**Kick-off: tethered surveillance drone**

Police, fire and event-safety crews want an eye over a site for a whole shift, and battery drones come down every half hour. We will build a tethered multirotor drone that hovers at 100 m on power from the ground, for up to 24 hours at a stretch. Plan for 60 aircraft a year.

The ground station and tether exist. They give 400 V DC at up to 2,200 W through a seven-pin plug for an M16 x 1 panel socket, with a data pair and a stop pair. The tether weighs 16 g a metre, and its strength cord ends in a separate loop that can pull 100 N.

Needs:
- Take-off mass is 5.5 kg at most with the standard camera, without tether.
- Other payloads up to 750 g must go on in its place.
- Ready to fly, it fits a van shelf 950 x 950 mm and 250 mm high.
- If the tether fails, it has three minutes of flight at full load to get down.
- If any one motor or propeller fails, it stays level and lands.
- The ground station's stop takes all power off the rotors.
- The standard camera sees by day and by heat, and measures distance. It pans 150 degrees each way, looks from the horizon to straight down, and holds the picture level with the aircraft banked 40 degrees.
- It survives a level landing at 1 m/s on hard ground, wet or dry, with at least 25 mm left under the camera.
- It works in steady rain.

This is a premium product: crews pay for time in the air, and price comes second. We are a small airframe workshop. We do not lay up carbon fibre, and at this volume only small mould tools pay for themselves.

# The design

### What it has to lift

The aircraft may weigh 5.5 kg, and I estimate 5.2 kg with wiring. A 750 g payload in place of the 0.2 kg camera and gimbal, and 100 m of tether at 1.6 kg, bring the lift to about 7.4 kg. I size hover for 75 N and full thrust for 120 N. The other load cases are a 100 N pull on the tether and a landing at 1 m/s.

### Eight rotors on four arms

Four single rotors are simplest, but with one dead no setting of the other three balances the aircraft in both tilt and yaw. Eight rotors in a flat ring do balance. In a 950 mm square they could be 278 mm across, but they need eight arms and pods. Four of each weigh about 0.65 kg, so four more of the same would take 5.2 kg to over 5.8 kg.

So each arm carries two rotors back to back, turning opposite ways. At full thrust each gives about 15 N. If one dies, its partner gives 15 N, one rotor of the opposite sense on the opposite arm gives 15 N, and the other two arms give 22.5 N each. That is 75 N, level and without yaw torque. The price is efficiency, because the lower blades work in the upper ones' wash. They have 146 mm of pitch against 135 mm, so that both take the same torque at the same speed.

Rotor centres form a 520 mm square and the propellers are 336 mm across, so the swept square is 856 mm and the arms need no folding joints. Discs that filled the 950 mm square would reach about 20 mm into the belly at the lower blades' height.

### Motors and propellers

Hover takes 0.176 N m at 6,150 rpm from each motor. The shaft power is 8 x 0.176 x 644 rad/s = 907 W, or about 1,130 W of supply. The bought 44 mm outrunners are rated for 0.28 N m, which full thrust needs at 7,800 rpm, and give 0.40 N m at peak. They drive directly, on two ball bearings each.

Blades are moulded in PA6-GF30; 960 a year, in two hands, pay for small tools. Each swings on a steel sleeve between a milled 7075 hub and a laser-cut cap, so it lines up under its own pull and folds back about 95 degrees in a strike or for packing.

### Arms, pods and frame

The arm is stock 6061-T6 tube, 10 x 20 mm with a 1.5 mm wall, stood on edge. A design load of 38 N at the rotor, 250 mm from the screw hole in the root, gives 38 x 250 / 329 mm³ = 29 MPa. It runs 48 mm into a root of the nylon centre band and is bonded there.

The band lies between two 3 mm aluminium plates, 25 mm apart. Twelve M3 bolts pass through aluminium sleeves as long as the band is high, so the clamping force goes through metal and the nylon cannot creep under it.

Pods are milled 6061-T6 halves that clamp the arm and hold a motor and a speed controller each. The controller lies on the pod's floor, which takes its heat. Band, dome and belly are sintered PA12: moulds of that size would never pay back over 60 aircraft.

### Landing

Legs under the pods would be in the way of the lower propellers, and would load the whole arm. So each leg hangs from a milled clamp against the arm's root and leans out 27.5 degrees.

A 5.5 kg aircraft at 1 m/s brings ½ x 5.5 x 1² / 4 = 0.69 J to each foot. A rubber boot that gives 4.3 mm takes that at a peak of 320 N. With no friction at all under the sole, the 10 mm square leg sees 320 x 71 / 127 mm³ = 179 MPa, against a yield of 240. With a 750 g payload, at 6.05 kg, these rise to about 336 N and 188 MPa. The arm sees 320 x 98 / 329 mm³ = 95 MPa at its screw hole. Side rods tie front and rear feet together. Boots are compression-moulded in small tools; legs and rods are sawn tube.

### Power and stop

At 26 V the full 2,200 W is 85 A. A bought converter makes that inside the body, beside the point of use. At 98% it loses 44 W into a finned heat sink with two 30 mm fans. Even at half their free flow of 14 m³/h, the air warms by only about 19 K. It enters by the gimbal's well and leaves through louvres in the tail that fall outward. All 400 V joints are shut in a nylon inlet box, which holds the seven-pin M16 x 1 socket for the tether's plug.

The six-cell battery holds 5.2 Ah x 22.2 V = 115 Wh. Using 80% of that at 1,130 W gives 4.9 minutes. A charger holds it at 24.8 V, just under the bus, so it takes over only when the bus falls.

One run line enables the converter and closes the battery's switch. The ground stop pulls it down through the tether's stop pair or the radio link, so the bus goes dead whatever the flight controller does. A broken tether gives no stop signal, and the aircraft lands.

The tether's cord hangs from a milled eye under the centre of the aircraft, so the plug carries no pull. The eye sits under the 2 mm battery tray. Across the tray, the 34 mm strip above it, less two countersinks, sees 100 x 66 / 4 / 15 mm³ = 110 MPa between the two lines of posts, against a yield near 190.

### Keeping the picture level

A pan-and-tilt head is lighter, but it cannot hold the horizon when the aircraft banks. I use three direct-drive motors whose axes cross in the camera.

- **Pitch:** a camera of 0.1 kg balanced to 2 mm asks 0.002 N m, against 0.006 rated.
- **Roll:** with the yoke, 0.13 kg at 2 mm asks 0.0026 N m, against 0.012.
- **Yaw:** 0.17 kg, 10 mm off the axis with the aircraft tilted 40 degrees, asks 0.011 N m, against 0.03.

Each axis has its own bearings and hard stops, so the leads in the hollow shafts cannot wind up. Four rubber dampers carry the gimbal, and two posts catch it if they let go. A heavier payload brings its own gimbal to the same four spacers and blind-mate socket.

### Cables, assembly and service

Supply and throttle leads run inside the arms to plugs in the pods. Build the lower plate with its electrics, set on the band, then fit arms and pods. Bolt on the upper plate, clamp on the landing gear, and hang the tray with anchor and battery. The belly goes on next. The gimbal then goes up through its 88 mm well, and comes out the same way with four screws. Dome and balanced propellers are last.

### Check against the brief

- **Mass, 5.5 kg:** not shown yet. The estimate of 5.2 kg leaves only 0.3 kg, so every part and lead has to be listed by weight before release, and the aircraft is to be weighed.
- **Payload, 750 g at 100 m:** met, with 120 N of thrust for 75 N of hover.
- **Size:** met, 856 x 856 x 217 mm.
- **Supply, 2,200 W:** met in hover at about 1,130 W. Full thrust takes about 2,300 W, and the battery adds the rest.
- **24 hours:** to be tested. Motors hover at 63% of rated torque.
- **Tether failure, three minutes:** met by calculation, 4.9 minutes.
- **One rotor lost:** thrust balances at 75 N, but that diagonal then runs at its rated limit. Control is to be tested.
- **Ground stop:** provided; to be tested with each fault.
- **Tether pull, 100 N:** met by calculation straight down; a slanting pull is to be tested.
- **Day, heat and distance:** met by the bought core, which has a day camera, a thermal camera and a rangefinder.
- **Camera travel:** met by the three axes, but the view of the horizon is not met in a steep bank. Stops lie at 168 degrees of pan, 48 of roll, and 93 up to 138 down. Legs and tether cross the picture on some bearings, and so do propellers on the low side of a steep bank. There the belly hides the day camera's horizon, and it also covers the top of the picture when the camera looks aft. Before release the camera must hang lower, on a longer yaw arm; how far has to be worked out. Beyond 14 mm the legs must grow too, for which the van shelf leaves 250 - 217 = 33 mm of height, and they then bend more in a landing. The model still has the present, shorter yaw arm and legs. Legs, tether and propellers would still cross the picture, so the crews must be asked which bearings have to be clear.
- **Landing at 1 m/s:** met by calculation when level, wet or dry; the boots' give is to be tested. On two feet first the load is about 450 N; if both slide without friction as well, the leg sees 450 x 71 / 127 mm³ = 252 MPa, just over its yield, and may bend. A leg tube with a thicker wall is still to be worked out for release.
- **Under the camera, 25 mm:** met, about 39 mm in the worst attitude with feet and dampers pressed.
- **Rain:** to be tested. The gimbal motors have no seals and are the weak spot; sealed motors or a cover over them must go in first.
- **Cost:** not costed.

design.py (build123d, millimetres) builds the pieces and their assembly, and ends with product, the parts list, where each made piece names the folder of its shop programs. Its other words: bodies: what moves as one, the first standing still; joins: how the copies of a body hold; joints: a tree, each at 0 in the pose drawn; holds_by: the pair that keeps a setting, or hand, or load; stops: copies that meet at the end of a range; cables: drawn only; order: each copy with the way it comes from, and how far; show: about six seconds of the product at work; yearly: how many are made in a year; spec: the ratings, loads, sizes and flows of such a product; drives: what moves each axis; tools: tool points with their payload; balances: it walks, flies, swims or balances. Part 1 of 4:

FILE: design.py
"""Tethered coaxial X8 surveillance multirotor. The nose points to -y; the feet stand on z = 0."""

import functools
import math

from build123d import *


# ---- Layout
ROTOR_SQUARE = 520
ROTOR_R = ROTOR_SQUARE / math.sqrt(2)
ARMS = (45, 135, 225, 315)  # rear right, rear left, front left, front right
PROP_ANGLE = (135.5, 48, 135.5, 48)
ARM_Z = 163
FRAME_T, SHEET = 3, 2
FIT, TUBE_FIT = 0.2, 0.4  # play of a small part, and of a tube, in sintered nylon
MILL_FIT, MILL_R = 0.2, 2.6  # play of a tube in a milled seat, and a milled inside corner
CLAMP_GAP = 0.6  # left between two jaws, so that their bolts squeeze the arm
CLEAR = {1.6: 1.8, 2: 2.4, 2.5: 2.9, 3: 3.4, 4: 4.5}  # clearance holes, ISO 273 medium
PITCH = {1.6: 0.35, 2: 0.4, 2.5: 0.45, 3: 0.5, 4: 0.7, 6: 0.75, 8: 1, 16: 1}  # fine threads from M6 on
LEAD_IN = 0.5

ARM_W, ARM_H, TUBE_WALL, TUBE_R = 10, 20, 1.5, 0.5
ARM_FROM, ARM_LENGTH = 78, 262
LEG_W, LEG_LENGTH, LEG_LEAN = 10, 140, 27.5
LEG_R = 211.5  # where the leg's axis meets the floor
LEG_FOOT_Z = 22
ROD_D, ROD_Z, ROD_SHORT = 8, 17.5, 11
ROD_X = (LEG_R - ROD_Z * math.tan(math.radians(LEG_LEAN))) / math.sqrt(2)
ROD_LENGTH = round(2 * (ROD_X - ROD_SHORT))
FOOT_W = 18
FOOT_SIDE = [(-8.5, 0), (16.5, 0), (14, 9.5), (1.5, 15), (-12.5, 42), (-28, 38)]  # heel, toe, instep and top
ROD_SOCKET_D, ROD_SOCKET_L = 11, 27
ROD_SOCKET_DEEP = ROD_SOCKET_L - ROD_X + ROD_LENGTH / 2
FOOT_FIT = 0.1  # room for the adhesive round leg and rod; the feet are rubber, and give 4 mm in a landing at 1 m/s

BODY_A, BODY_B, TAIL_Y = 82.5, 177.5, 156  # half axes of the oval, and its cut-off tail
BAND_Z0, BAND_CREASE, BAND_Z1, BAND_LEAN = 151, 168, 176, 1.2
BAND_WALL, BAND_LEDGE, BAND_LEDGE_H = 4, 9, 3
SHELL_WALL = 2.5
DOME_A, DOME_B, DOME_C, DOME_Z = 81, 176, 41.5, 175
BELLY_C, BELLY_Z, KEEL_Z = 77, 153, 82
KEEL = [(-180, 153), (-171, 137), (-158, 123), (-141, 111.5), (-112, 99), (-60, 86.5), (10, KEEL_Z)]
NOTCH_W, NOTCH_FLARE, NOTCH_Y, NOTCH_TOP_Y, NOTCH_Z0, NOTCH_Z1 = 61, 20, 154, 149, 180, 187  # recess between the tail peaks, which widens toward the tail
VENT_W, VENT_H, VENT_PITCH, VENT_RIB, VENT_SLOPE, VENT_DEEP = 22.5, 4, 5.5, 2, 35, 8  # the cooling air leaves by louvres that fall outward
BAND_VENTS, DOME_VENTS = (154, 3), (177.5, 2)  # the lowest sill, and the rows
SCOOP_TIP, SCOOP_MOUTH = (17, -143, 199), (28, -120, 203)
SCOOP_TIP_R, SCOOP_W, SCOOP_DEEP = 2.2, 14.5, 8.5  # the scoops are blind, so that the dome sheds all rain
SEAL_W, SEAL_H, SEAL_INSET, SEAL_GROOVE = 1.5, 2, 1.6, (1.6, 1.4)  # foam cord under the dome's rim, squeezed by 30%
GUTTER_Y, GUTTER_LIP, GUTTER_FLOOR = 135, 160, (153.5, 152.2)  # catches the spray that passes the louvres: its front, the top of that, and its floor's two ends
DRAIN_X, DRAIN_W, DRAIN_H = 27, 4, 3  # scuppers from the gutter's floor to a sill over the belly's rim
WELL_R, WELL_Z = 44, 111  # the gimbal turns in this well and comes out through it; the cooling air enters here
COVER_SCREWS = [(sx * x, y) for sx in (1, -1) for x, y in ((50, -100), (41, 98))]  # from under the belly through to the dome
COVER_HOLE = 3.8  # M3 clearance in band and belly, which takes up the scatter of the sintered shells
FRAME_SPACERS = [(69, 0), (-69, 0)]
BOSS_D, PILLAR_L, POST_D, POST_BORE, POST_FLOOR = 9, 30, 10, 6.6, 3
DUCT_GAP, DUCT_WALL, DUCT_RIB_Y = 0.6, 2, 130  # walls that keep the fans' air in the fins and lead it to the tail
PANEL_GAP = 1.5  # round the tether anchor and the connector panel, in the belly's openings
INSERT_D, INSERT_L = 4, 6  # M3 heat-set insert

# ---- Arm roots and leg clamps
ROOT_W, ROOT_TOP, ROOT_END, ROOT_CROWN = 17, 177.5, 126, 8
FLARE_FROM, FLARE_TO, FLARE_SIDE_R, FLARE_END_R = 124, 86, 46, 10  # blends toward the flank and toward nose or tail
BLOCK_FROM, BLOCK_W = 75, 31
ROOT_BOLTS = [(81, -10), (81, 10), (97, 10)]  # along and across the arm
ROOT_SLEEVE = (3.2, 6, BAND_Z1 - BAND_Z0)  # bore, outside and length; bonded in the band, so that each bolt clamps metal only
ARM_SCREW, ARM_SCREW_Z = (117.5, -1.5), 174.5  # M2, which ends inside the tube's wall
GLUE_PORT, GLUE_PORT_D = (110, -6.3), 3  # epoxy goes in here, and fills the socket round the arm
CLAMP_FROM, CAP_END, CLAMP_END, CLAMP_Z = ROOT_END + FIT, 141.5, 149, 161
EAR_R, EAR_T, EAR_Z0, EAR_Z1, EAR_SPOT = 133, 10.1, 153, 169, 6.2
EAR = (10, 5, 13.4)  # width at the root and at the tip, and how far out the tip stands
SOCKET_DEEP, SOCKET_Z = 15, 129
SOCKET_L = LEG_LENGTH - (SOCKET_Z - LEG_FOOT_Z) / math.cos(math.radians(LEG_LEAN))
SOCKET_RELIEF, RELIEF_D = 8.4, 3  # four drilled corners take the square tube's

# ---- Motor pods
POD_D, POD_HALF, POD_EDGE, POD_EDGE_ARC = 47, 13, 1.5, (25, 95)
POD_NECK_W, POD_NECK_L, POD_BLEND = 20.4, 70, 7
NECK_BOLTS = [(x, sy * 10.2) for x in (-38, -59.5) for sy in (1, -1)]
NECK_RIB, DRUM_RIB = (12, 6, 14.2), (15, 7, 27.5)
DRUM_BOLT_R = 24.4
DRUM_BOLT_ANGLES = (0, 120, 240)
POD_ROOM_D, POD_ROOM_H, POD_FLOOR, POD_PILOT_H = 42, 7, 3, 1
POD_HEAD_Z, POD_TAP = 10.5, 7
ARM_END = ARM_FROM + ARM_LENGTH - ROTOR_R
PEG_X, PEG_D, PEG_LEAD_IN, PEG_BAY = -49, 3, 0.3, (26, 14)  # the arm is gripped before and behind this bay
SHAFT_RELIEF = (10, 1)  # blind, under the motor's shaft
LEAD_Y, LEAD_SLOT, SEAL_LIP, SEAL_SQUEEZE = 12.5, (11, 5.5), 0.8, 0.35  # the phase plug passes this slot, and a slit rubber seal then shuts it round the wires
PHASE_D, PHASE_PITCH = 1.8, 2.4
MOTOR_Z = POD_ROOM_H + POD_FLOOR
POD_DRAIN_W, POD_DRAIN_ANGLES = 3, (150, -150)  # notches through which rain leaves the upper motor's seat
WEEP_D, WEEPS = 4, [(ARM_END + 1, 0), (PEG_X, ARM_W / 2), (PEG_X, -ARM_W / 2)]  # at the lowest places of the lower half
DAM_X, DAM_L = PEG_X - PEG_D, 10  # silicone, injected through the peg's hole, shuts the arm's bore round the leads
ESC_Y, ESC, ESC_FOOT = -7.5, (30, 17, 6.5), 1.5  # each speed controller lies on its pod's floor, which cools it
ESC_SCREWS = [(-12, -2), (12, -13)]
ESC_SOCKETS = {"supply": (10, 3.75), "phases": (0, 2.6)}  # x and z in the controller's inner face
ARM_LEAD_D, ARM_LEAD_BEND = 4, 12  # each lead lies in a half turn in its pod's half, and so reaches 50 mm out of the arm

# ---- Rotor motor, 4006 outrunner, 18 slots and 24 poles
MOTOR_D, MOTOR_H = 44.4, 17
MOTOR_PCD, PROP_PCD = 25, 12  # the usual M3 patterns of a 40 mm motor and its propeller seat
BASE_D, BASE_H, TUBE_D, TUBE_H = 32, 3.5, 13, 11.5
STATOR_D, STACK_Z, STACK_H, SLOTS, TOOTH_W = 40, 5.3, 6, 18, 1.4
COIL_FROM, COIL_TO, COIL_W, COIL_OVER = 10, 18, 3.2, 1
RING_Z, RING_TOP, RING_WALL, POLES, AIR_GAP = 5, 11.5, 0.8, 24, 0.2
SPOKES, SPOKE_W, SPOKE_TURN, BELL_HUB_D, BELL_HUB_Z = 6, 3.2, 15, 17, 12
SHAFT_D, PILOT_H = 4, 3
BEARING_684, BEARING_683 = (4, 9, 4), (3, 7, 3)
MOTOR_BEARINGS_Z = (1.5, 7.5)
MOTOR_HOLES = [(MOTOR_PCD / 2 * math.cos(math.radians(a)), MOTOR_PCD / 2 * math.sin(math.radians(a))) for a in ARMS]

# ---- Propellers, 336 across
HUB_L, HUB_W, HUB_BASE, HUB_BLOCK_L = 42, 11.5, 3, 20
HUB_END_R, CAP_T, CAP_HOLE = 5, 2.5, 6
PIVOT_R, CSK_D = 16, 6.7
HUB_PILOT, PILOT_LEAD_IN = SHAFT_D + 0.1, 0.3
TANG_W, TANG_T, FORK = 11, 3.8, 4.5
HUB_H = HUB_BASE + FORK
# The cap is drawn down on the hub's block and two sleeves. Each blade swings free on its sleeve, in PTFE grease: its own pull lines it up, and it gives way in a strike.
BLADE_SLEEVE, BLADE_WASHER, PIVOT_PLAY = (3.2, 5, FORK), (5.3, 10, 0.25), 0.2  # bore, outside and length
HUB_CORNER = (PIVOT_R - HUB_BLOCK_L / 2, HUB_W / 2)  # from a pivot; the folded blade's edge meets it
FOLD = round(180 - math.degrees(math.atan2(HUB_CORNER[1], HUB_CORNER[0]) + math.asin(TANG_W / 2 / math.hypot(*HUB_CORNER))), 1)
CUFF_FROM, CUFF = 7, (7, 9, 4.3)  # raised pad on each blade's root
BLADE_Z = MOTOR_Z + MOTOR_H + HUB_BASE + FORK / 2
CLOCKWISE, ANTICLOCKWISE = -1, 1  # the upper and the lower rotors from above: the leading edge lies toward -y or +y
BLADE_PITCH = {CLOCKWISE: 135, ANTICLOCKWISE: 146}  # the lower rotor works in the upper one's wash: so pitched, both take the same torque at the same speed
BLADE_EDGE, BLADE_CAMBER, TWIST_FROM, TWIST_Y = 0.9, 0.04, 55, -4  # the sections twist about the line y = TWIST_Y; edges thick enough to fill
# radius, the two edges, thickness, and how much of the aerofoil's twist and shape the section has
BLADE_ROOT = [(26, -TANG_W / 2, TANG_W / 2, TANG_T, 0), (31, -6.5, 6.3, 3.6, 0.3), (36, -8, 9, 3.3, 0.7), (42, -9, 13, 3, 1)]
BLADE_SPAN = [BLADE_ROOT[-1], (60, -9.3, 13, 2.6, 1), (82, -9.5, 11.8, 2.2, 1), (108, -9.7, 9.2, 1.9, 1), (134, -10, 6.2, 1.6, 1), (160, -10.3, 3, 1.3, 1)]
BLADE_TIP = [BLADE_SPAN[-1], (168, -7, 2, 1.1, 1)]

# ---- Centre frame and what it carries
PLATE_A, PLATE_B, PLATE_TAIL = 77, 171.5, 150
LOWER_Z, UPPER_Z = BAND_Z0 - FRAME_T, BAND_Z1
DECK_TOP = UPPER_Z + FRAME_T
SPACER_D, TAP_DEPTH = 6, 9
# keyed plugs: width, height, length of the grip and of the nose
POD_PLUG, PHASE_PLUG, ARM_PLUG, BATTERY_PLUG, PLUG_WALL, PLUG_GRIP = (10, 5, 5, 7), (9, 4, 5, 5), (18, 10, 10, 8), (26, 12, 10, 10), 1, 0.04
BOARD_L, BOARD_W, BOARD_T, BOARD_CORNER, BOARD_RISE = 116, 84, 2, 6, 10
TONGUE_W, TONGUE_Y = 46, -68  # the board's front end, for the regulators
BOARD_Z = BAND_Z0 + BOARD_RISE
BOARD_HOLES = [(sx * 53, sy * 24) for sx in (1, -1) for sy in (1, -1)]
ARM_SOCKET_R, SOCKET_BODY, PIN_PLAY = 50, 16, 0.2
# pins of an arm's socket from its mouth, and their sizes: plus, minus, and the two throttles with a return each
ARM_PINS = [(-9, 5.5, 3), (-9, -5.5, 3), *[(-5.2 - 2.5 * k, 0, 0.7) for k in range(4)]]
BATTERY_X, BATTERY_PINS, BATTERY_PIN = 50, (-6.5, 6.5), 4.5
FEED_PADS, FEED_BUSH, FEED_BAR = [(-8, 34), (8, 34)], (7, 10, 3), (10, 5)  # a bush's barrel, flange and flange's height; a bar's width and height
FEED_Z, FEED_PROUD = BOARD_Z - FEED_BUSH[2], 3  # a bush stands this proud, so that its screw's head is clear of the board
BOARD_PLUGS = {"controller": (-32, 0.6), "radio stop": (-42, -10.5), "left fan": (-42, 4), "right fan": (-42, 11.5),
               "gimbal": (-52, -15), "modem": (-52, -7.5), "tether stop": (-52, 0.8), "panel": (-52, 11.6), "converter": (12, 19.5)}
SMALL_PLUG_H = 4.3
BRAKE_PADS, BRAKE_CORE = [(13, 10.5), (13, 5)], 1.2  # the brake resistor's wires are soldered in here
BRAKE_AT, BRAKE_CASE, BRAKE_FOOT, BRAKE_TAB = (50, -22), (14, 50, 15), (7.6, 2), (2.8, 6, 0.8)  # it lies on the upper plate, which takes its heat
BRAKE_HOLES, BRAKE_TAB_X = [(s * 21.4 / 2, s * 39.7 / 2) for s in (-1, 1)], (-2, 2)  # the holes of the usual 50 W aluminium case
CONVERTER_Y, CONVERTER_L, CONVERTER_W, CONVERTER_H = 95, 78, 61, 13
CONVERTER_HOLES = [(sx * 21, sy * 33) for sx in (1, -1) for sy in (1, -1)]
GLAND_Y, GLAND_D, GLAND_L = 108, 10, 8  # the converter's 400 V leads leave it downward, inside the inlet box
SINK_Z, SINK_H, SINK_BASE, FINS, FIN_T, FIN_PITCH = BAND_Z0 + CONVERTER_H, 28.5, 6, 11, 2, 6
SINK_W = (FINS - 1) * FIN_PITCH + FIN_T
FAN_S, FAN_T, FAN_P, FAN_BORE, FAN_HUB, FAN_STRUT, FAN_BLADES = 30, 10, 24, 27.6, 16, 1.8, 7
FAN_X, FAN_Y, FAN_Z = (FAN_S / 2, -FAN_S / 2), CONVERTER_Y - CONVERTER_L / 2, SINK_Z + FAN_S / 2
FAN_SCREWS_X = [x + s * FAN_P / 2 for x in FAN_X for s in (1, -1)]
FAN_TAP = 8
FILTER, FILTER_FLANGE, FILTER_Y, FILTER_FRONT = (34, 28, 28), (50, 12, 1), CONVERTER_Y + CONVERTER_HOLES[0][1], 120
SINK_WINDOW = (65, 120, 104)  # width, length, middle; it is open to the tail, so that no shelf lies over the gutter
CONTROLLER, CONTROLLER_Y, PAD_T = (40, 54, 16), 6, 2
MODEM, MODEM_Y, RADIO, RADIO_Y, RECEIVER, RECEIVER_Y = (40, 48, 16), -104, (34, 46, 11), -68, (26, 26, 9), (-50, -85)
SOCKET_PITCH = 0.28  # of a box's length
BOX_HOLES = 8  # two tapped holes in each box, this far to either side
DECK, DECK_RISE = (54, 66), 15
DECK_SPACERS = [(sx * 22, RADIO_Y + sy * 28) for sx in (1, -1) for sy in (1, -1)]
BATTERY, BATTERY_Y = (55, 137, 44), 22  # the six-cell 5200 mAh pack
TRAY_DROP = 53  # leaves 7 above the pack, for its tolerance and swelling
TRAY_Z = LOWER_Z - TRAY_DROP - SHEET
BATTERY_Z = TRAY_Z + SHEET + PAD_T
TRAY_SPACERS = [(sx * 33, y) for sx in (1, -1) for y in (-40, 30)]
TAB_W, TAB_H, TAB_BEND, TAB_CORNER = 30, 27, 3, 4  # the tray's ends are bent up, and faced with foam
TAB_Y = BATTERY[1] / 2 + PAD_T  # from the pack's middle
TRAY_SIDE = [(37.5, BATTERY_Y - TAB_Y + TAB_BEND), (37.5, 35), (34, 66), (TAB_W / 2, BATTERY_Y + TAB_Y - TAB_BEND)]
GUARD = (TAB_W - 2, TAB_H - 7)
STRAP_Y, STRAP_W, STRAP_T = (-27, 54), 16, 1
ANCHOR_T, ANCHOR_L, ANCHOR_NECK, ANCHOR_EYE_R, ANCHOR_DROP, ANCHOR_HOLE = 8, 34, 10, 8, 21, 8  # the eye hangs 6 clear of the keel
ANCHOR_EYE_ARC = math.degrees(math.atan2(ANCHOR_DROP - ANCHOR_NECK, ANCHOR_L / 2) + math.asin(ANCHOR_EYE_R / math.hypot(ANCHOR_DROP - ANCHOR_NECK, ANCHOR_L / 2)))
ANCHOR_SCREWS, ANCHOR_TAP, ANCHOR_LIP, M3_HOLE, M3_CSK = (-12, 12), 7, 1, 3.2, 5.6
# the inlet box shuts in all that carries 400 V; its wing takes the battery's button and the charging socket
INLET_Y, INLET_Z, INLET_BOX, INLET_WALL, INLET_FLOOR, INLET_WING = 110, 103, (FILTER[0], 27), 2, 2.5, 13
INLET_SCREWS, INLET_EAR = [(34, INLET_Y), (-34, INLET_Y)], (10, 3)
INLET_D, INLET_FLATS, INLET_FLANGE, INLET_BACK, INLET_NOSE = 16, 15, 19, 7, 12  # M16 x 1 panel connector
INLET_WAY, INLET_WAY_D = (104, 130), 3.2  # y and z at which the data and the stop pair leave the box
BUTTON_AT, JACK_AT, JACK_D, JACK_FLANGE, JACK_BACK = (-23.5, 103.5), (-23.5, 116.5), 8, 10, 13  # M8 x 1
AERIAL_AT, AERIAL_D, AERIAL_L, AERIAL_STUD = (50, -84), 8, 28, (6, 8)  # hangs in the nylon belly, where no plate shields it from the ground
GROMMET, BUSH, GROMMET_LIP = (12, 8, 16), (10, 8, 11.5), 2  # hole, bore and flange
PANEL_WAY, SIDE_WAY, BRAKE_WAY, DATA_WAY, AERIAL_WAY = (-63, 16), (29, -74), (50, 25), (-34, -82), (34, -82)
LOWER_WAYS, UPPER_WAYS = [SIDE_WAY, (-SIDE_WAY[0], SIDE_WAY[1]), PANEL_WAY], [BRAKE_WAY, DATA_WAY, AERIAL_WAY]
# windows as x, y, width, length: for the cooling air, the battery's socket, and a hand on the board's small plugs
LOWER_WINDOWS = [(0, -155, 26, 14), (0, -62, 30, 14), (-46, -2, 14, 22), (BATTERY_X, 0, BATTERY_PLUG[1] + 4, BATTERY_PLUG[0] + 4)]
UPPER_WINDOWS = [(-43, 0, 32, 40), (0, -128, 44, 36), (0, SINK_WINDOW[2], *SINK_WINDOW[:2])]

# ---- Gimbal, round the point where its three axes cross
GIMBAL_Y, GIMBAL_Z = -100, 73
YAW_LIMIT, ROLL_LIMIT, PITCH_LIMITS = 168, 48, (-93, 138)  # the stops lie 3 degrees beyond the working range
CAMERA_W, CAMERA_TOP, CAMERA_BOTTOM, CAMERA_FRONT, CAMERA_R, CAMERA_CROWN, CAMERA_WALL = 34, 18.5, -18, 13.5, 21.5, 45, 1.5
CAMERA_CORNERS, CAMERA_NOTCH, CAMERA_MILL_R = (3.5, 9), 4.8, 3.2
LENSES = [(0, 6.5, 19), (-7.6, -11, 14), (7.6, -11, 14)]  # day camera, thermal camera, rangefinder: x, z, barrel
LENS_FRONT, LENS_PLAY = 15.5, 0.25  # silicone seals the gap round each lens
CAMERA_SPLIT, CAMERA_BOARD_Y, CAMERA_FLOOR, CAMERA_ROOM_W = -8.5, 8, 10, 22.4
CAMERA_FIN_Y, CAMERA_SLOTS, CAMERA_SLOT_W, CAMERA_SLOT_PITCH = 19, 7, 3, 4.6  # the core's 4 W leave by these fins
CAMERA_SCREWS, CAMERA_HEAD_Y, CAMERA_TAP = [(sx * 13.8, z) for sx in (1, -1) for z in (15, 0.5)], -9.9, 3.2
PITCH_LUG_R, PITCH_LUG_X, PITCH_LUG_END = (12.4, 15.5), (17.3, 20.6), 2
YOKE_LEFT, YOKE_RIGHT, YOKE_TOP, YOKE_DEEP, YOKE_CORNER = (-23.5, -19), (18, 26), (23.5, 26.5), 15, 9
YOKE_INSIDE_R = (4, 2)  # left and right; the right corner is tighter, so that the camera's fins pass it
YOKE_BACK, YOKE_STRAP, STRAP_Z, WIRE_WAY, WIRE_BEND = (25, 29), 20, 22.5, (3.6, 1.8), 5
PITCH_SEAT, PITCH_SHOULDER = BEARING_683[1] + 0.1, (5.6, 1)  # reamed, with room for the adhesive; the shoulder's bore and thickness
# motors: diameter, height, thickness of the base, hole squares of base and rotor, hollow shaft
YAW_MOTOR, ROLL_MOTOR, PITCH_MOTOR = (28, 13.5, 3, 14, 12, 8), (22, 9, 3, 11, 10, 7), (23, 6, 2.3, 11, 0, 6)
SHAFT_WALL, M2_HOLE, M2_CSK = 1, 2.2, 3.8
PITCH_HUB_D, PITCH_HUB_FLATS, PITCH_HUB_L, HUB_PLAY = 9, 7.5, 5, 0.05
PIVOT_PIN, PIVOT_HEAD = (BEARING_683[0] - 0.03, 11), (4.2, 0.5)  # slides into bearing and case, and is bonded in both
STOP_D, STOP_L, STOP_LAND = 4, 10, 3.5  # the yaw and roll stops' posts
YAW_STOP_R = STOP_D / 2 / math.sin(math.radians(90 - YAW_LIMIT / 2))
ROLL_STOP_R, HORN_W, HORN_L = 14.5, 4, 8
YAW_ARM_Z, YAW_ARM_W, YAW_ARM_D, YAW_ARM_BEND, YAW_ARM_SLOT = 34.5, ROLL_MOTOR[0], 32, 3, 5.2
YAW_ARM_Y = YOKE_BACK[1] + ROLL_MOTOR[1]
CRADLE_Z = GIMBAL_Z + YAW_ARM_Z + SHEET + YAW_MOTOR[1]
DAMPER_H, DAMPER_D, DAMPER_NECK, DAMPER_HEAD, DAMPER_SQUARE = 11, 12, 6, 8, 36
MOUNT_Z = CRADLE_Z + SHEET + DAMPER_H
MOUNT_SPACERS = [(sx * x, y) for sx in (1, -1) for x, y in ((32, 10), (12, -34))]
DRIVER, DRIVER_WAY_X = (24, 30, 7), 18  # its leads go down through a bush at either side
YAW_LEAD_X, YAW_LEAD_HOLE = -11, 4
# two posts hang from the mount through the cradle's ears, free of them; should the dampers let go, the ears land on the posts' washers
CATCH_POSTS, CATCH_L, CATCH_HOLE, CATCH_EAR, CATCH_WASHER = [(30, -3), (-30, -3)], 15, 9, 15, (3.2, 12, 1)
# the gimbal's plug stands on the mount, and finds its socket under the lower plate as the mount goes up to its spacers
DOCK_Y, DOCK_FLANGE, DOCK_NOSE, DOCK_SHROUD, DOCK_SCREWS = 23.5, (27, 7, 3), (14, 4.5, 5.5), (17, 7, 6.5), [(11, 0), (-11, 0)]

# ---- Fasteners: head diameter, head height and key; an M3 lock nut's width across flats, height and collar
CAP_HEAD = {1.6: (3, 1.6, 1.5), 2: (3.8, 2, 1.5), 2.5: (4.5, 2.5, 2), 3: (5.5, 3, 2.5)}
BUTTON_HEAD = {2.5: (4.7, 1.5, 1.5), 3: (5.7, 1.65, 2), 4: (7.6, 2.2, 2.5)}
LOCK_NUT = (5.5, 2.4, 1.6)

ON = (Align.CENTER, Align.CENTER, Align.MIN)
UNDER = (Align.CENTER, Align.CENTER, Align.MAX)
FROM_X = (Align.MIN, Align.CENTER, Align.CENTER)
TO_X = (Align.MAX, Align.CENTER, Align.CENTER)
FAR = 400


def turned(r, t, angle):
    """x and y of the place r along and t across a line at that angle."""
    c, s = math.cos(math.radians(angle)), math.sin(math.radians(angle))
    return r * c - t * s, r * s + t * c


def mirrored(r, t, angle):
    """The same beside the arm at that angle, with t toward nose or tail on every arm."""
    return turned(r, t if angle % 180 == ARMS[0] else -t, angle)


def square(side):
    return [(sx * side / 2, sy * side / 2) for sx in (1, -1) for sy in (1, -1)]


def flatted(d, flats, play=0):
    """A round section with two flats, against turning."""
    with BuildSketch() as section:
        Circle(d / 2 + play)
        Rectangle(2 * d, flats + 2 * play, mode=Mode.INTERSECT)
    return section.sketch


def rib(size, base):
    """Corners of a bolt rib that stands out along +y from a face at base."""
    root, tip, out = size
    return [(-root / 2, base - 3), (root / 2, base - 3), (root / 2, base), (tip / 2, out), (-tip / 2, out), (-root / 2, base)]


def ellipsoid(a, b, c, z, seam):
    """Half axes a, b, c about (0, 0, z), with its poles at nose and tail and its seam above (1) or below (-1)."""
    ball = Solid.make_sphere(100, Plane((0, 0, 0), (0, 0, seam), (0, 1, 0)))
    return ball.transform_geometry(Matrix([[a / 100, 0, 0, 0], [0, b / 100, 0, 0], [0, 0, c / 100, z], [0, 0, 0, 1]]))


def leg_plane(x, z):
    """Square to the leg at height z, for a piece whose origin lies x along the arm."""
    lean = math.radians(LEG_LEAN)
    return Plane((LEG_R - z * math.tan(lean) - x, 0, z), (math.cos(lean), 0, math.sin(lean)), (-math.sin(lean), 0, math.cos(lean)))


def socket_mouth(plane, w, h, depth, play=TUBE_FIT):
    """A socket for a w by h tube, from the plane inward along its normal, with a lead-in."""
    with BuildPart() as socket:
        for z, more in ((-6, 2 * LEAD_IN), (0, 2 * LEAD_IN), (LEAD_IN, 0), (depth, 0)):
            with BuildSketch(plane.offset(z)):
                Rectangle(w + play + more, h + play + more)
        loft(ruled=True)
    return socket.part


# ================================================================ Body


def tail_notch(wall=0):
    """The recess between the tail peaks, or with a wall the body round it."""
    with BuildPart() as notch:
        with BuildSketch(Plane.YZ):
            Polygon((NOTCH_Y - wall, 0), (FAR, 0), (FAR, FAR), (NOTCH_TOP_Y - wall, FAR), (NOTCH_TOP_Y - wall, NOTCH_Z1 - wall / 3), (NOTCH_Y - wall, NOTCH_Z0 - wall / 3), align=None)
        extrude(amount=NOTCH_W, both=True)
        with BuildSketch():
            with Locations((0, TAIL_Y)):
                Trapezoid(NOTCH_W + 2 * wall, NOTCH_W / 2, 90 - NOTCH_FLARE, align=(Align.CENTER, Align.MIN), rotation=180)
        extrude(amount=FAR, mode=Mode.INTERSECT)
    return notch.part


def louvres(sill, rows):
    """The openings of the tail's louvres, in two columns."""
    rise = math.tan(math.radians(VENT_SLOPE))
    (y0, z0), (y1, z1) = ((NOTCH_Y - depth, sill + depth * rise) for depth in (-1, VENT_DEEP))
    with BuildPart() as vents:
        with BuildSketch(Plane.YZ.offset(VENT_RIB / 2)):
            with GridLocations(0, VENT_PITCH, 1, rows, align=(Align.CENTER, Align.MIN)):
                Polygon((y0, z0), (y0, z0 + VENT_H), (y1, z1 + VENT_H), (y1, z1), align=None)
        extrude(amount=VENT_W)
        mirror(about=Plane.YZ)
    return vents.part


def dome_body(wall):
    """The dome's outside, or with a wall the room in it."""
    with BuildPart() as body:
        add(ellipsoid(DOME_A - wall, DOME_B - wall, DOME_C - wall, DOME_Z, -1))
        split(bisect_by=Plane.XY.offset(BAND_Z1 - wall / 4))
        split(bisect_by=Plane.XZ.offset(wall - NOTCH_Y if wall else -TAIL_Y))
        add(tail_notch(wall), mode=Mode.SUBTRACT)
    return body.part


def scoop_plane(side):
    tip, mouth = (Vector(side * x, y, z) for x, y, z in (SCOOP_TIP, SCOOP_MOUTH))
    way = Vector(mouth.X - tip.X, mouth.Y - tip.Y, 0).normalized()
    return [Plane(p, Vector(0, 0, 1).cross(way), way) for p in (tip, mouth)]


def scoop(side, wall):
    """A scoop's hollow, or with a wall the body round it."""
    tip, mouth = scoop_plane(side)
    with BuildPart() as body:
        for plane, w, deep in ((tip.offset(-wall), SCOOP_TIP_R, SCOOP_TIP_R), (mouth.offset(wall), SCOOP_W / 2, SCOOP_DEEP)):
            with BuildSketch(plane):
                with BuildLine():
                    trough = Spline((-w - wall, 0), (0, -deep - wall), (w + wall, 0))
                    Polyline(trough @ 1, (w + wall, 8), (-w - wall, 8), trough @ 0)
                make_face()
        loft()
    return body.part


def duct_walls(y, z):
    """Plan of the two walls beside the heat sink, from y to the tail."""
    with BuildSketch(Plane.XY.offset(z)) as walls:
        with Locations((0, y)), GridLocations(SINK_W + 2 * DUCT_GAP + DUCT_WALL, 0, 2, 1):
            Rectangle(DUCT_WALL, BODY_B, align=(Align.CENTER, Align.MIN))
    return walls.sketch


def make_top_shell():
    with BuildPart() as room:
        add(dome_body(SHELL_WALL))
        for side in (1, -1):
            add(scoop(side, SHELL_WALL), mode=Mode.SUBTRACT)
        with Locations(*[(x, y, DECK_TOP) for x, y in COVER_SCREWS]):
            Cylinder(BOSS_D / 2, DOME_C, align=ON, mode=Mode.SUBTRACT)  # screw bosses
        extrude(duct_walls(FAN_Y - DUCT_GAP - DUCT_WALL, DECK_TOP + DUCT_GAP), amount=DOME_C, mode=Mode.SUBTRACT)
        with Locations((0, FAN_Y - DUCT_GAP - DUCT_WALL / 2, SINK_Z + FAN_S + DUCT_GAP)):
            Box(SINK_W + 2 * DUCT_GAP + DUCT_WALL, DUCT_WALL, DOME_C, align=ON, mode=Mode.SUBTRACT)  # shuts the duct above the fans
        with Locations((0, NOTCH_Y, DOME_Z)):
            Box(SINK_W + 2 * DUCT_GAP, 2 * VENT_DEEP, DOME_C, align=ON, mode=Mode.SUBTRACT)  # the louvres' block
    with BuildPart() as shell:
        add(dome_body(0))
        add(room.part, mode=Mode.SUBTRACT)
        for side in (1, -1):
            add(scoop(side, 0), mode=Mode.SUBTRACT)
        with Locations(*[(x, y, DECK_TOP) for x, y in COVER_SCREWS]):
            Cylinder(INSERT_D / 2, INSERT_L + 2, align=ON, mode=Mode.SUBTRACT)
        add(louvres(*DOME_VENTS), mode=Mode.SUBTRACT)
    return shell.part


def belly_body(wall):
    """The belly's outside, or with a wall the room in it."""
    with BuildPart() as body:
        add(ellipsoid(BODY_A - wall, BODY_B - wall, BELLY_C - wall, BELLY_Z, 1))
        split(bisect_by=Plane.XY.offset(BAND_Z0 + wall / 4), keep=Keep.BOTTOM)
        split(bisect_by=Plane.XZ.offset(wall - TAIL_Y))
        with BuildSketch(Plane.YZ):
            with BuildLine():
                points = [(y * (1 - wall / BODY_B), z + wall * (BELLY_Z - z) / (BELLY_Z - KEEL_Z)) for y, z in KEEL]
                keel = Spline(*points, tangents=((0.45, -0.9), (1, 0)))
                Polyline(keel @ 1, (FAR, KEEL_Z + wall), (FAR, 0), (-FAR, 0), (-FAR, BELLY_Z), keel @ 0)
            make_face()
        extrude(amount=BODY_A, both=True, mode=Mode.SUBTRACT)  # the flat keel strip
        with Locations((0, GIMBAL_Y, WELL_Z + wall)):
            Cylinder(WELL_R + wall, WELL_Z, align=UNDER, mode=Mode.SUBTRACT)
    return body.part


def connector_panel(more):
    with BuildSketch() as panel:
        with Locations((-INLET_WING / 2, INLET_Y)):
            RectangleRounded(INLET_BOX[0] + INLET_WING + 2 * more, INLET_BOX[1] + 2 * more, INLET_WALL + more)
    return panel.sketch


def make_belly_shell():
    with BuildPart() as room:
        add(belly_body(SHELL_WALL))
        with Locations(*[(x, y, LOWER_Z) for x, y in COVER_SCREWS + FRAME_SPACERS]):
            Cylinder(POST_D / 2, BELLY_C, align=UNDER, mode=Mode.SUBTRACT)  # screw posts
    with BuildPart() as shell:
        add(belly_body(0))
        add(room.part, mode=Mode.SUBTRACT)
        with Locations(*[(x, y, LOWER_Z - POST_FLOOR) for x, y in COVER_SCREWS + FRAME_SPACERS]):
            Cylinder(POST_BORE / 2, BELLY_C, align=UNDER, mode=Mode.SUBTRACT)
            Cylinder(COVER_HOLE / 2, POST_FLOOR, align=ON, mode=Mode.SUBTRACT)
        with BuildSketch(Plane.XY.offset(WELL_Z + SHELL_WALL + 1)):
            with Locations((0, GIMBAL_Y)):
                Circle(WELL_R)
            RectangleRounded(ANCHOR_T + 2 * PANEL_GAP, ANCHOR_L + 2 * PANEL_GAP, PANEL_GAP)
            add(connector_panel(PANEL_GAP))
        extrude(amount=-BELLY_C, mode=Mode.SUBTRACT)
    return shell.part


def root_section(r):
    flank = ROOT_W / 2 + max(FLARE_FROM - r, 0) ** 2 / (2 * FLARE_SIDE_R)
    end = ROOT_W / 2 + max(FLARE_FROM - 1 - r, 0) ** 2 / (2 * FLARE_END_R)
    with BuildSketch(Plane.YZ.offset(r)) as section:
        Polygon((-flank, LOWER_Z), (end, LOWER_Z), (end, ROOT_TOP), (-flank, ROOT_TOP), align=None)
        fillet(section.vertices().group_by(Axis.Y)[-1], ROOT_CROWN)
    return section.sketch


def in_all_corners(shape):
    """A shape drawn along +x, at each of the four arms."""
    one = shape.rotate(Axis.Z, ARMS[0])
    return [one, one.mirror(Plane.YZ), one.rotate(Axis.Z, 180), one.mirror(Plane.XZ)]


def seal_line(width):
    """The ring under the dome's rim, on the floor of its groove."""
    with BuildSketch(Plane.XY.offset(BAND_Z1 - SEAL_GROOVE[1])) as ring:
        for inset, mode in ((SEAL_INSET - width / 2, Mode.ADD), (SEAL_INSET + width / 2, Mode.SUBTRACT)):
            with BuildSketch(mode=mode):
                Ellipse(DOME_A - inset, DOME_B - inset)
                with Locations((0, NOTCH_Y - inset)):
                    Rectangle(FAR, FAR, align=(Align.CENTER, Align.MIN), mode=Mode.SUBTRACT)
    return ring.sketch


def make_dome_seal():
    with BuildPart() as seal:
        extrude(seal_line(SEAL_W), amount=SEAL_H)
    return seal.part


def make_centre_band():
    with BuildPart() as root:
        loft([root_section(FLARE_TO + (FLARE_FROM - FLARE_TO) * k / 10) for k in range(11)])
        extrude(root_section(FLARE_FROM), amount=ROOT_END - FLARE_FROM)
    with BuildPart() as block:
        with Locations((BLOCK_FROM, 0, (BAND_Z0 + BAND_Z1) / 2)):
            Box(ROOT_END, BLOCK_W, BAND_Z1 - BAND_Z0 + 4, align=FROM_X)
    with BuildPart() as bores:
        add(socket_mouth(Plane((ROOT_END, 0, ARM_Z), (0, 1, 0), (-1, 0, 0)), ARM_W, ARM_H, ROOT_END - ARM_FROM))
        with Locations((BLOCK_FROM - 1, 0, ARM_Z)):
            Box(ARM_FROM - BLOCK_FROM + 2, ARM_W - 2 * TUBE_WALL, ARM_H - 2 * TUBE_WALL, align=FROM_X)  # the wires' way past the arm's shoulder
        with Locations((*ARM_SCREW, ARM_SCREW_Z)):
            Cylinder(CLEAR[2] / 2, ARM_H / 2, align=UNDER)
            Cylinder(CAP_HEAD[2][0] / 2 + FIT, ARM_H, align=ON)
        with Locations((*GLUE_PORT, ARM_Z)):
            Cylinder(GLUE_PORT_D / 2, ARM_H, align=ON)
        with Locations(*[(r, t, ARM_Z) for r, t in ROOT_BOLTS]):
            Cylinder((ROOT_SLEEVE[1] + FIT) / 2, 2 * ARM_H)
    floor = [(GUTTER_Y + DUCT_WALL, GUTTER_FLOOR[0]), (TAIL_Y, GUTTER_FLOOR[1])]
    with BuildPart() as gutter:
        with BuildSketch(Plane.YZ):
            Polygon((GUTTER_Y, BAND_Z0), (TAIL_Y, BAND_Z0), *floor[::-1], (GUTTER_Y + DUCT_WALL, GUTTER_LIP), (GUTTER_Y, GUTTER_LIP), align=None)
        extrude(amount=SINK_W / 2 + DUCT_GAP, both=True)
    with BuildPart() as scuppers:
        with BuildSketch(Plane.YZ.offset(DRAIN_X)):
            Polygon(*floor, *[(y, z + DRAIN_H) for y, z in floor[::-1]], align=None)
        extrude(amount=DRAIN_W / 2, both=True)
        mirror(about=Plane.YZ)
    with BuildPart() as room:
        for inset, z0, z1 in ((BAND_LEDGE, BAND_Z0 - 1, BAND_Z1 + 1), (BAND_WALL, BAND_Z0 + BAND_LEDGE_H, BAND_Z1 - BAND_LEDGE_H)):
            with BuildSketch(Plane.XY.offset(z0)):
                Ellipse(BODY_A - inset, BODY_B - inset)
                with Locations((0, NOTCH_Y - inset + 1)):
                    Rectangle(FAR, FAR, align=(Align.CENTER, Align.MIN), mode=Mode.SUBTRACT)
            extrude(amount=z1 - z0)
        add(in_all_corners(block.part), mode=Mode.SUBTRACT)
        with BuildSketch(Plane.XY.offset(LOWER_Z)):
            for x, y in COVER_SCREWS:
                with Locations((x + math.copysign(PILLAR_L / 2, x), y)):
                    SlotCenterToCenter(PILLAR_L, BOSS_D)  # pillars
        extrude(amount=2 * ARM_H, mode=Mode.SUBTRACT)
        extrude(duct_walls(DUCT_RIB_Y, LOWER_Z), amount=2 * ARM_H, mode=Mode.SUBTRACT)
        with Locations((0, NOTCH_Y, ARM_Z)):
            Box(SINK_W + 2 * DUCT_GAP, 2 * VENT_DEEP, 2 * ARM_H, mode=Mode.SUBTRACT)  # the louvres' block
    with BuildPart() as band:
        for z, lean in ((LOWER_Z - 1, 0), (BAND_CREASE, 0), (BAND_Z1, BAND_LEAN)):
            with BuildSketch(Plane.XY.offset(z)):
                Ellipse(BODY_A - lean, BODY_B - lean)
        loft(ruled=True)
        split(bisect_by=Plane.XZ.offset(-TAIL_Y))
        add(in_all_corners(root.part))
        split(bisect_by=Plane.XY.offset(BAND_Z0))
        with BuildSketch(Plane.XY.offset(BAND_Z1)):
            Ellipse(DOME_A + 0.6, DOME_B + 0.6)
        extrude(amount=ARM_H, mode=Mode.SUBTRACT)  # the dome's seat
        add(tail_notch(), mode=Mode.SUBTRACT)
        add(room.part, mode=Mode.SUBTRACT)
        add(gutter.part)
        add(in_all_corners(bores.part), mode=Mode.SUBTRACT)
        with Locations(*[(x, y, ARM_Z) for x, y in COVER_SCREWS]):
            Cylinder(COVER_HOLE / 2, 2 * ARM_H, mode=Mode.SUBTRACT)
        add([louvres(*BAND_VENTS), scuppers.part], mode=Mode.SUBTRACT)
        extrude(seal_line(SEAL_GROOVE[0]), amount=SEAL_H, mode=Mode.SUBTRACT)
    return band.part


# ================================================================ Arms and landing gear

ARM_SCREW_AT, ARM_PEG_AT = (ARM_SCREW[0] - ARM_FROM, ARM_SCREW[1]), (ROTOR_R + PEG_X - ARM_FROM, 0)


def make_arm():
    with BuildPart() as arm:
        with BuildSketch(Plane.YZ):
            RectangleRounded(ARM_W, ARM_H, TUBE_R)
            Rectangle(ARM_W - 2 * TUBE_WALL, ARM_H - 2 * TUBE_WALL, mode=Mode.SUBTRACT)
        extrude(amount=ARM_LENGTH)
        with Locations(ARM_SCREW_AT):
            Hole(1)  # M2 in both walls: turned over, the arm serves the other hand
        with Locations(ARM_PEG_AT):
            Hole((PEG_D + MILL_FIT) / 2)
    return arm.part


def make_leg():
    with BuildPart() as leg:
        with BuildSketch():
            RectangleRounded(LEG_W, LEG_W, TUBE_R)
            Rectangle(LEG_W - 2 * TUBE_WALL, LEG_W - 2 * TUBE_WALL, mode=Mode.SUBTRACT)
        extrude(amount=LEG_LENGTH)
    return leg.part


def make_side_rod():
    with BuildPart() as rod:
        with BuildSketch():
            Circle(ROD_D / 2)
            Circle(ROD_D / 2 - TUBE_WALL, mode=Mode.SUBTRACT)
        extrude(amount=ROD_LENGTH / 2, both=True)
    return rod.part


def jaw_plan(end):
    """A jaw of the leg clamp from above, about its two bolts."""
    with BuildSketch() as plan:
        with Locations((CLAMP_FROM - EAR_R, 0)):
            Rectangle(end - CLAMP_FROM, ROOT_W, align=(Align.MIN, Align.CENTER))
        with PolarLocations(0, 2):
            Polygon(*rib(EAR, ROOT_W / 2), align=None)
        fillet(plan.vertices().filter_by(lambda v: math.isclose(abs(v.X), EAR[0] / 2)), MILL_R)
    return plan.sketch


def make_clamp_cap():
    """The upper jaw, which carries the root's section on along the arm. Its origin lies on the floor, under the two bolts."""
    with BuildPart() as cap:
        extrude(root_section(FLARE_FROM).moved(Pos(CLAMP_FROM - FLARE_FROM - EAR_R, 0, 0)), amount=CAP_END - CLAMP_FROM)
        split(bisect_by=Plane.XY.offset(CLAMP_Z))
        extrude(jaw_plan(CAP_END).moved(Pos(0, 0, CLAMP_Z)), amount=EAR_Z1 - CLAMP_Z)
        with Locations((0, 0, ARM_Z)):
            Box(ROOT_END, ARM_W + MILL_FIT, ARM_H, mode=Mode.SUBTRACT)
        with Locations((0, EAR_T, EAR_Z1), (0, -EAR_T, EAR_Z1)):
            Cylinder(CLEAR[3] / 2, ARM_H, align=UNDER, mode=Mode.SUBTRACT)
            Cylinder(EAR_SPOT / 2, ARM_H, align=ON, mode=Mode.SUBTRACT)
    return cap.part


SOCKET_MOUTH = leg_plane(EAR_R, SOCKET_Z)
# the jaw's nose and its ears begin this far up the leg from the socket's mouth
NOSE_FROM, EARS_FROM = (SOCKET_MOUTH.to_local_coords(Vector(x, 0, z)).Z for x, z in ((CLAMP_END - EAR_R, BAND_Z0), (0, EAR_Z0)))
JAW_DEEP = 13


def make_leg_clamp():
    """The lower jaw, with the leg's socket. Its origin lies on the floor, under the two bolts."""
    top, socket = CLAMP_Z - CLAMP_GAP, LEG_W + MILL_FIT
    with BuildPart() as clamp:
        for start, length, w in ((0, SOCKET_DEEP, ROOT_W), (NOSE_FROM, 2 * SOCKET_DEEP, ROOT_W), (EARS_FROM, 2 * SOCKET_DEEP, 2 * ROOT_W)):
            with BuildSketch(SOCKET_MOUTH.offset(start)):
                with Locations((-SOCKET_DEEP / 2, 0)):
                    Rectangle(length, w, align=(Align.MIN, Align.CENTER))
            extrude(amount=3 * ARM_H - start)
        split(bisect_by=Plane.XY.offset(top), keep=Keep.BOTTOM)
        with BuildSketch(Plane.XY.offset(top)):
            Rectangle(FAR, FAR)
            add(jaw_plan(CLAMP_END), mode=Mode.SUBTRACT)
        extrude(amount=-JAW_DEEP, mode=Mode.SUBTRACT)
        with Locations((0, 0, ARM_Z)):
            Box(ROOT_END, ARM_W + MILL_FIT, ARM_H, mode=Mode.SUBTRACT)
        with BuildSketch(SOCKET_MOUTH):
            Rectangle(socket, socket)
            with Locations(*square(SOCKET_RELIEF)):
                Circle(RELIEF_D / 2)
        extrude(amount=SOCKET_L, mode=Mode.SUBTRACT)
        with BuildSketch(SOCKET_MOUTH):
            RectangleRounded(socket + 2 * LEAD_IN, socket + 2 * LEAD_IN, 1 + LEAD_IN)
        extrude(amount=LEAD_IN, taper=45, mode=Mode.SUBTRACT)
        with Locations((0, EAR_T, top), (0, -EAR_T, top)):
            Hole(1.5)
    return clamp.part


FOOT_ROD, FOOT_SEAT = Plane(leg_plane(LEG_R, ROD_Z).origin, z_dir=(-1, -1, 0)), leg_plane(LEG_R, LEG_FOOT_Z)

def make_foot_a():
    """For the rear right and the front left leg. Its origin lies where the leg's axis meets the floor."""
    with BuildPart() as foot:
        with BuildSketch(Plane.XZ):
            Polygon(*FOOT_SIDE, align=None)
        extrude(amount=FOOT_W / 2, both=True)
        fillet(foot.edges(), 0.8)
        with BuildSketch(FOOT_ROD):
            Circle(ROD_SOCKET_D / 2)
        extrude(amount=ROD_SOCKET_L)
        with Locations(FOOT_ROD.offset(ROD_SOCKET_L)):
            CounterSinkHole((ROD_D + FOOT_FIT) / 2, (ROD_D + FOOT_FIT) / 2 + PILOT_LEAD_IN, ROD_SOCKET_DEEP, 90)
        add(socket_mouth(Plane(FOOT_SEAT.offset(ARM_H - 1).origin, FOOT_SEAT.x_dir, -FOOT_SEAT.z_dir), LEG_W, LEG_W, ARM_H - 1, FOOT_FIT), mode=Mode.SUBTRACT)
    return foot.part


def make_foot_b():
    with BuildPart() as foot:
        add(make_foot_a())
        mirror(about=Plane.XZ, mode=Mode.REPLACE)
    return foot.part


# ================================================================ Pods, motors and propellers

DRUM_BOLTS = [turned(DRUM_BOLT_R, 0, a) for a in DRUM_BOLT_ANGLES]


def pod_plan():
    with BuildSketch() as plan:
        Circle(POD_D / 2)
        Rectangle(POD_NECK_L, POD_NECK_W, align=(Align.MAX, Align.CENTER))
        fillet(plan.vertices().filter_by_position(Axis.X, -POD_D / 2, 0), POD_BLEND)
        plain, corners = plan.face().outer_wire(), plan.vertices()
        with PolarLocations(0, len(DRUM_BOLT_ANGLES), -90):
            Polygon(*rib(DRUM_RIB, POD_D / 2 - POD_EDGE), align=None)
        with Locations(*{(x, 0) for x, _ in NECK_BOLTS}), PolarLocations(0, 2):
            Polygon(*rib(NECK_RIB, POD_NECK_W / 2), align=None)
        fillet([v for v in plan.vertices() if plain.distance_to(v) < 0.01 < min(v.distance_to(c) for c in corners)], MILL_R)  # the ribs' roots
    return plan.sketch


POD_EDGE_R = POD_D / 2 + LEAD_IN  # the chamfer between the drum's ribs runs out in cones on this circle
CHANNEL_END, CABLE_WAY_FROM = ARM_END + MILL_R + LEAD_IN, ARM_END - MILL_R


def pod_room():
    with BuildSketch() as room:
        Circle(POD_ROOM_D / 2)
        with Locations((CABLE_WAY_FROM, 0)):
            RectangleRounded(-CABLE_WAY_FROM, PEG_BAY[1], MILL_R, align=(Align.MIN, Align.CENTER))
    return room.sketch


def pod_channel():
    with BuildSketch() as channel:
        with Locations((CHANNEL_END, 0)):
            RectangleRounded(POD_NECK_L + CHANNEL_END + ARM_W, ARM_W + MILL_FIT, MILL_R, align=(Align.MAX, Align.CENTER))
        with Locations((PEG_X, 0)):
            RectangleRounded(*PEG_BAY, MILL_R)
    return channel.sketch


def lead_slot(more=0):
    with BuildSketch() as slot:
        with Locations((0, LEAD_Y)):
            SlotOverall(*(size + 2 * more for size in LEAD_SLOT))
    return slot.sketch


@functools.cache
def pod_half():
    """Half a pod from the arm's middle plane up, with the rotor's axis at the origin and the arm along -x."""
    cone, (start, end) = POD_EDGE + LEAD_IN, POD_EDGE_ARC
    with BuildPart() as edge:
        with BuildSketch(Plane.XZ.rotated((0, 0, start))):
            Polygon((POD_EDGE_R, POD_HALF - cone), (POD_EDGE_R + cone, POD_HALF), (POD_EDGE_R - cone, POD_HALF), align=None)
        revolve(axis=Axis.Z, revolution_arc=end - start)
        with Locations(*[(*turned(POD_EDGE_R, 0, a), POD_HALF) for a in POD_EDGE_ARC]):
            Cone(0, cone, cone, align=UNDER)
        mirror(about=Plane.XZ)
    with BuildPart() as pod:
        extrude(pod_plan(), amount=POD_HALF)
        add(edge.part, mode=Mode.SUBTRACT)
        extrude(pod_room(), amount=POD_ROOM_H, mode=Mode.SUBTRACT)
        extrude(pod_channel(), amount=ARM_H / 2, mode=Mode.SUBTRACT)
        with Locations((ARM_END, 0, 0)):
            Box(POD_NECK_L, POD_D, CLAMP_GAP, align=TO_X, mode=Mode.SUBTRACT)
        with Locations((PEG_X, 0, ARM_H / 2)):
            Cylinder(PEG_D / 2, TUBE_WALL, align=UNDER)  # enters the arm's hole
        chamfer(pod.edges(Select.LAST).filter_by(GeomType.CIRCLE).sort_by(Axis.Z)[0], PEG_LEAD_IN)
        for d, z in ((SHAFT_RELIEF[0], MOTOR_Z - SHAFT_RELIEF[1]), (BASE_D + MILL_FIT, MOTOR_Z), (POD_ROOM_D, MOTOR_Z + POD_PILOT_H)):
            with Locations((0, 0, z)):
                Cylinder(d / 2, POD_HALF, align=ON, mode=Mode.SUBTRACT)
        extrude(lead_slot(), amount=POD_HALF, mode=Mode.SUBTRACT)
        with Locations(*[Plane((x, y, POD_ROOM_H), z_dir=(0, 0, -1)) for x, y in MOTOR_HOLES]):
            CounterSinkHole(CLEAR[3] / 2, CSK_D / 2, POD_FLOOR, 90)
        with Locations(*ESC_SCREWS):
            Hole(1)
    return pod.part


POD_BOLTS, POD_DRAIN_R = {2.5: NECK_BOLTS, 2: DRUM_BOLTS}, POD_D / 2 + POD_DRAIN_W


def make_pod_top():
    with BuildPart() as pod:
        add(pod_half())
        for d, places in POD_BOLTS.items():
            with Locations(*[(x, y, POD_HALF) for x, y in places]):
                CounterBoreHole(CLEAR[d] / 2, CAP_HEAD[d][0] / 2 + FIT, POD_HALF - POD_HEAD_Z)
        with BuildSketch(Plane.XY.offset(MOTOR_Z)):
            for angle in POD_DRAIN_ANGLES:
                SlotCenterPoint(turned(POD_DRAIN_R / 2, 0, angle), turned(POD_DRAIN_R, 0, angle), POD_DRAIN_W)
        extrude(amount=POD_HALF, mode=Mode.SUBTRACT)
    return pod.part


def make_pod_bottom():
    with BuildPart() as pod:
        add(pod_half())
        for d, places in POD_BOLTS.items():
            with Locations(*places):
                Cylinder(d / 2, POD_TAP, align=ON, mode=Mode.SUBTRACT)  # tapped
        with Locations(*WEEPS):
            Hole(WEEP_D / 2)
    return pod.part


def make_wire_seal():
    """Slit to its three holes, and pushed into the slot from the room; in the frame of its pod's half."""
    with BuildPart() as seal:
        extrude(lead_slot(SEAL_SQUEEZE).moved(Pos(0, 0, POD_ROOM_H)), amount=POD_FLOOR)
        extrude(lead_slot(SEAL_LIP).moved(Pos(0, 0, POD_ROOM_H)), amount=-SEAL_LIP)
        with Locations(Plane((0, LEAD_Y, POD_ROOM_H - SEAL_LIP), (1, 0, 0), (0, 0, -1))), GridLocations(PHASE_PITCH, 0, 3, 1):
            CounterSinkHole(PHASE_D / 2, PHASE_D / 2 + 0.28, counter_sink_angle=30)
    return seal.part


def make_arm_dam():
    """In the frame of its pod."""
    with BuildPart() as dam:
        with BuildSketch(Plane.YZ.offset(DAM_X)):
            Rectangle(ARM_W - 2 * TUBE_WALL, ARM_H - 2 * TUBE_WALL)
            with GridLocations(0, 2 * ESC_SOCKETS["supply"][1], 1, 2):
                Circle(ARM_LEAD_D / 2, mode=Mode.SUBTRACT)
        extrude(amount=-DAM_L)
    return dam.part


def make_motor_base():
    with BuildPart() as base:
        with BuildSketch():
            Circle(BASE_D / 2)
            with PolarLocations(BASE_D / 2 - 2, 4):
                Circle(5.5, mode=Mode.SUBTRACT)  # open between four arms
            with Locations(*MOTOR_HOLES):
                Circle(1.5, mode=Mode.SUBTRACT)
        extrude(amount=BASE_H)
        Cylinder(TUBE_D / 2, TUBE_H, align=ON)
        Hole(BEARING_684[1] / 2 - 0.7)
        Cylinder(BEARING_684[1] / 2, MOTOR_BEARINGS_Z[0] + BEARING_684[2], align=ON, mode=Mode.SUBTRACT)
        with Locations((0, 0, MOTOR_BEARINGS_Z[1])):
            Cylinder(BEARING_684[1] / 2, BEARING_684[2], align=ON, mode=Mode.SUBTRACT)
    return base.part


def make_motor_stator():
    with BuildPart() as stator:
        with BuildSketch(Plane.XY.offset(STACK_Z)):
            Circle(STATOR_D / 2)
            Circle(COIL_TO + 0.7, mode=Mode.SUBTRACT)
            with PolarLocations(STATOR_D / 2, SLOTS, 180 / SLOTS):
                Rectangle(5, 1.6, mode=Mode.SUBTRACT)  # slot openings
            with PolarLocations(TUBE_D / 2, SLOTS):
                Rectangle(COIL_TO + 1 - TUBE_D / 2, TOOTH_W, align=(Align.MIN, Align.CENTER))
            Circle(COIL_FROM - 0.3)
            Circle(TUBE_D / 2, mode=Mode.SUBTRACT)
        extrude(amount=STACK_H)
    return stator.part


def make_motor_windings():
    with BuildPart() as coil:
        with BuildSketch(Plane.YZ.offset(COIL_FROM)):
            with Locations((0, STACK_Z + STACK_H / 2)):
                Rectangle(COIL_W, STACK_H + 2 * COIL_OVER)
                Rectangle(TOOTH_W, STACK_H, mode=Mode.SUBTRACT)
        extrude(amount=COIL_TO - COIL_FROM)
    with BuildPart() as windings:
        with BuildSketch(Plane.XY.offset(STACK_Z - COIL_OVER - 0.5)):
            Circle(COIL_FROM + 3)
            Circle(COIL_FROM + 1, mode=Mode.SUBTRACT)
        extrude(amount=0.5)  # the links between the coils
        with PolarLocations(0, SLOTS):
            add(coil.part)
    return windings.part


def make_motor_bell():
    rim, hub = MOTOR_D / 2, BELL_HUB_D / 2
    with BuildPart() as bell:
        with BuildSketch(Plane.XZ):
            Polygon((hub - 1, MOTOR_H - 1.5), (rim - RING_WALL, RING_TOP), (rim, RING_TOP), (rim - 0.6, RING_TOP + 1), (hub - 1, MOTOR_H), align=None)
        revolve(axis=Axis.Z)
        with BuildSketch():
            with PolarLocations(0, SPOKES // 2, SPOKE_TURN, 180):
                Rectangle(2 * MOTOR_D, SPOKE_W)
        extrude(amount=2 * MOTOR_H, mode=Mode.INTERSECT)
        with BuildSketch(Plane.XY.offset(RING_Z)):
            Circle(rim)
            Circle(rim - RING_WALL, mode=Mode.SUBTRACT)
        extrude(amount=RING_TOP - RING_Z)
        with Locations((0, 0, BELL_HUB_Z)):
            Cylinder(hub, MOTOR_H - BELL_HUB_Z, align=ON)
        Hole(SHAFT_D / 2)
        with PolarLocations(PROP_PCD / 2, 4):
            Hole(1.5)
    return bell.part


def make_motor_magnets():
    with BuildPart() as magnets:
        with BuildSketch(Plane.XY.offset(STACK_Z)):
            Circle(MOTOR_D / 2 - RING_WALL)
            Circle(STATOR_D / 2 + AIR_GAP, mode=Mode.SUBTRACT)
            with PolarLocations(STATOR_D / 2, POLES):
                Rectangle(2, 1, mode=Mode.SUBTRACT)
        extrude(amount=STACK_H)
    return magnets.part


def make_motor_shaft():
    with BuildPart() as shaft:
        with Locations((0, 0, 0.2)):
            Cylinder(SHAFT_D / 2, MOTOR_H + PILOT_H - 0.2, align=ON)
        chamfer(shaft.edges().group_by(Axis.Z)[-1], 0.3)
        with Locations((0, 0, MOTOR_BEARINGS_Z[0] - 0.05)):
            Cylinder(3.2, 0.6, align=UNDER)  # circlip
        with Locations((0, 0, BELL_HUB_Z)):
            Cylinder(2.8, BELL_HUB_Z - TUBE_H - 0.05, align=UNDER)  # shim
    return shaft.part


def make_ring(bore, outside, width):
    with BuildPart() as ring:
        Cylinder(outside / 2, width, align=ON)
        Hole(bore / 2)
    return ring.part


def make_motor_bearing():
    return make_ring(BEARING_684[0] + 0.04, *BEARING_684[1:])


def make_prop_hub():
    """For an upper rotor and, turned over, for a lower one."""
    with BuildPart() as hub:
        with BuildSketch():
            RectangleRounded(HUB_L, HUB_W, HUB_END_R)
        extrude(amount=HUB_BASE)
        Box(HUB_BLOCK_L, HUB_W, HUB_H, align=ON)
        with Locations(Plane.YX):
            CounterSinkHole(HUB_PILOT / 2, HUB_PILOT / 2 + PILOT_LEAD_IN, counter_sink_angle=90)  # pilot of the motor's shaft
        with GridLocations(PROP_PCD, 0, 2, 1):
            Hole(CLEAR[3] / 2)
        with GridLocations(2 * PIVOT_R, 0, 2, 1):
            Hole(1.5)
    return hub.part


def make_hub_cap():
    with BuildPart() as cap:
        with BuildSketch():
            RectangleRounded(HUB_L, HUB_W, HUB_END_R)
        extrude(amount=CAP_T)
        with GridLocations(PROP_PCD, 0, 2, 1):
            Hole(CAP_HOLE / 2)
        with Locations((PIVOT_R, 0, CAP_T), (-PIVOT_R, 0, CAP_T)):
            CounterSinkHole(CLEAR[3] / 2, CSK_D / 2, counter_sink_angle=90)
    return cap.part


def blade_line(row, lead, side):
    """Points across a blade: on its upper (1) or lower (-1) face, or midway (0). lead: which edge, -y or +y, leads."""
    r, y0, y1, thick, foil = row
    points = []
    for back in (0, 0.06, 0.18, 0.35, 0.55, 0.78, 1):
        y = y1 - back * (y1 - y0) if lead > 0 else y0 + back * (y1 - y0)
        full = 2.6 * math.sqrt(back) * (1 - back)
        half = (foil * (BLADE_EDGE + (thick - BLADE_EDGE) * full) + (1 - foil) * thick) / 2
        z = foil * (lead * (y - TWIST_Y) * BLADE_PITCH[lead] / (2 * math.pi * max(r, TWIST_FROM)) + 4 * BLADE_CAMBER * (y1 - y0) * back * (1 - back))
        points.append((y, z + side * half))
    return points


def blade(lead):
    with BuildPart() as part:
        with BuildSketch():
            Circle(TANG_W / 2)
            Rectangle(BLADE_ROOT[0][0] - PIVOT_R, TANG_W, align=(Align.MIN, Align.CENTER))
            Circle((BLADE_SLEEVE[1] + PIVOT_PLAY) / 2, mode=Mode.SUBTRACT)
        extrude(amount=TANG_T / 2, both=True)
        for rows in (BLADE_ROOT, BLADE_SPAN, BLADE_TIP):
            for row in rows:
                with BuildSketch(Plane.YZ.offset(row[0] - PIVOT_R)):
                    with BuildLine():
                        upper, lower = (add_edge(blade_line(row, lead, side)) for side in (1, -1))
                        add([upper, lower])
                        Line(upper @ 0, lower @ 0)
                        Line(upper @ 1, lower @ 1)
                    make_face()
            loft()
        with Locations((CUFF_FROM, 0, 0)):
            Box(*CUFF, align=FROM_X)
    return part.part
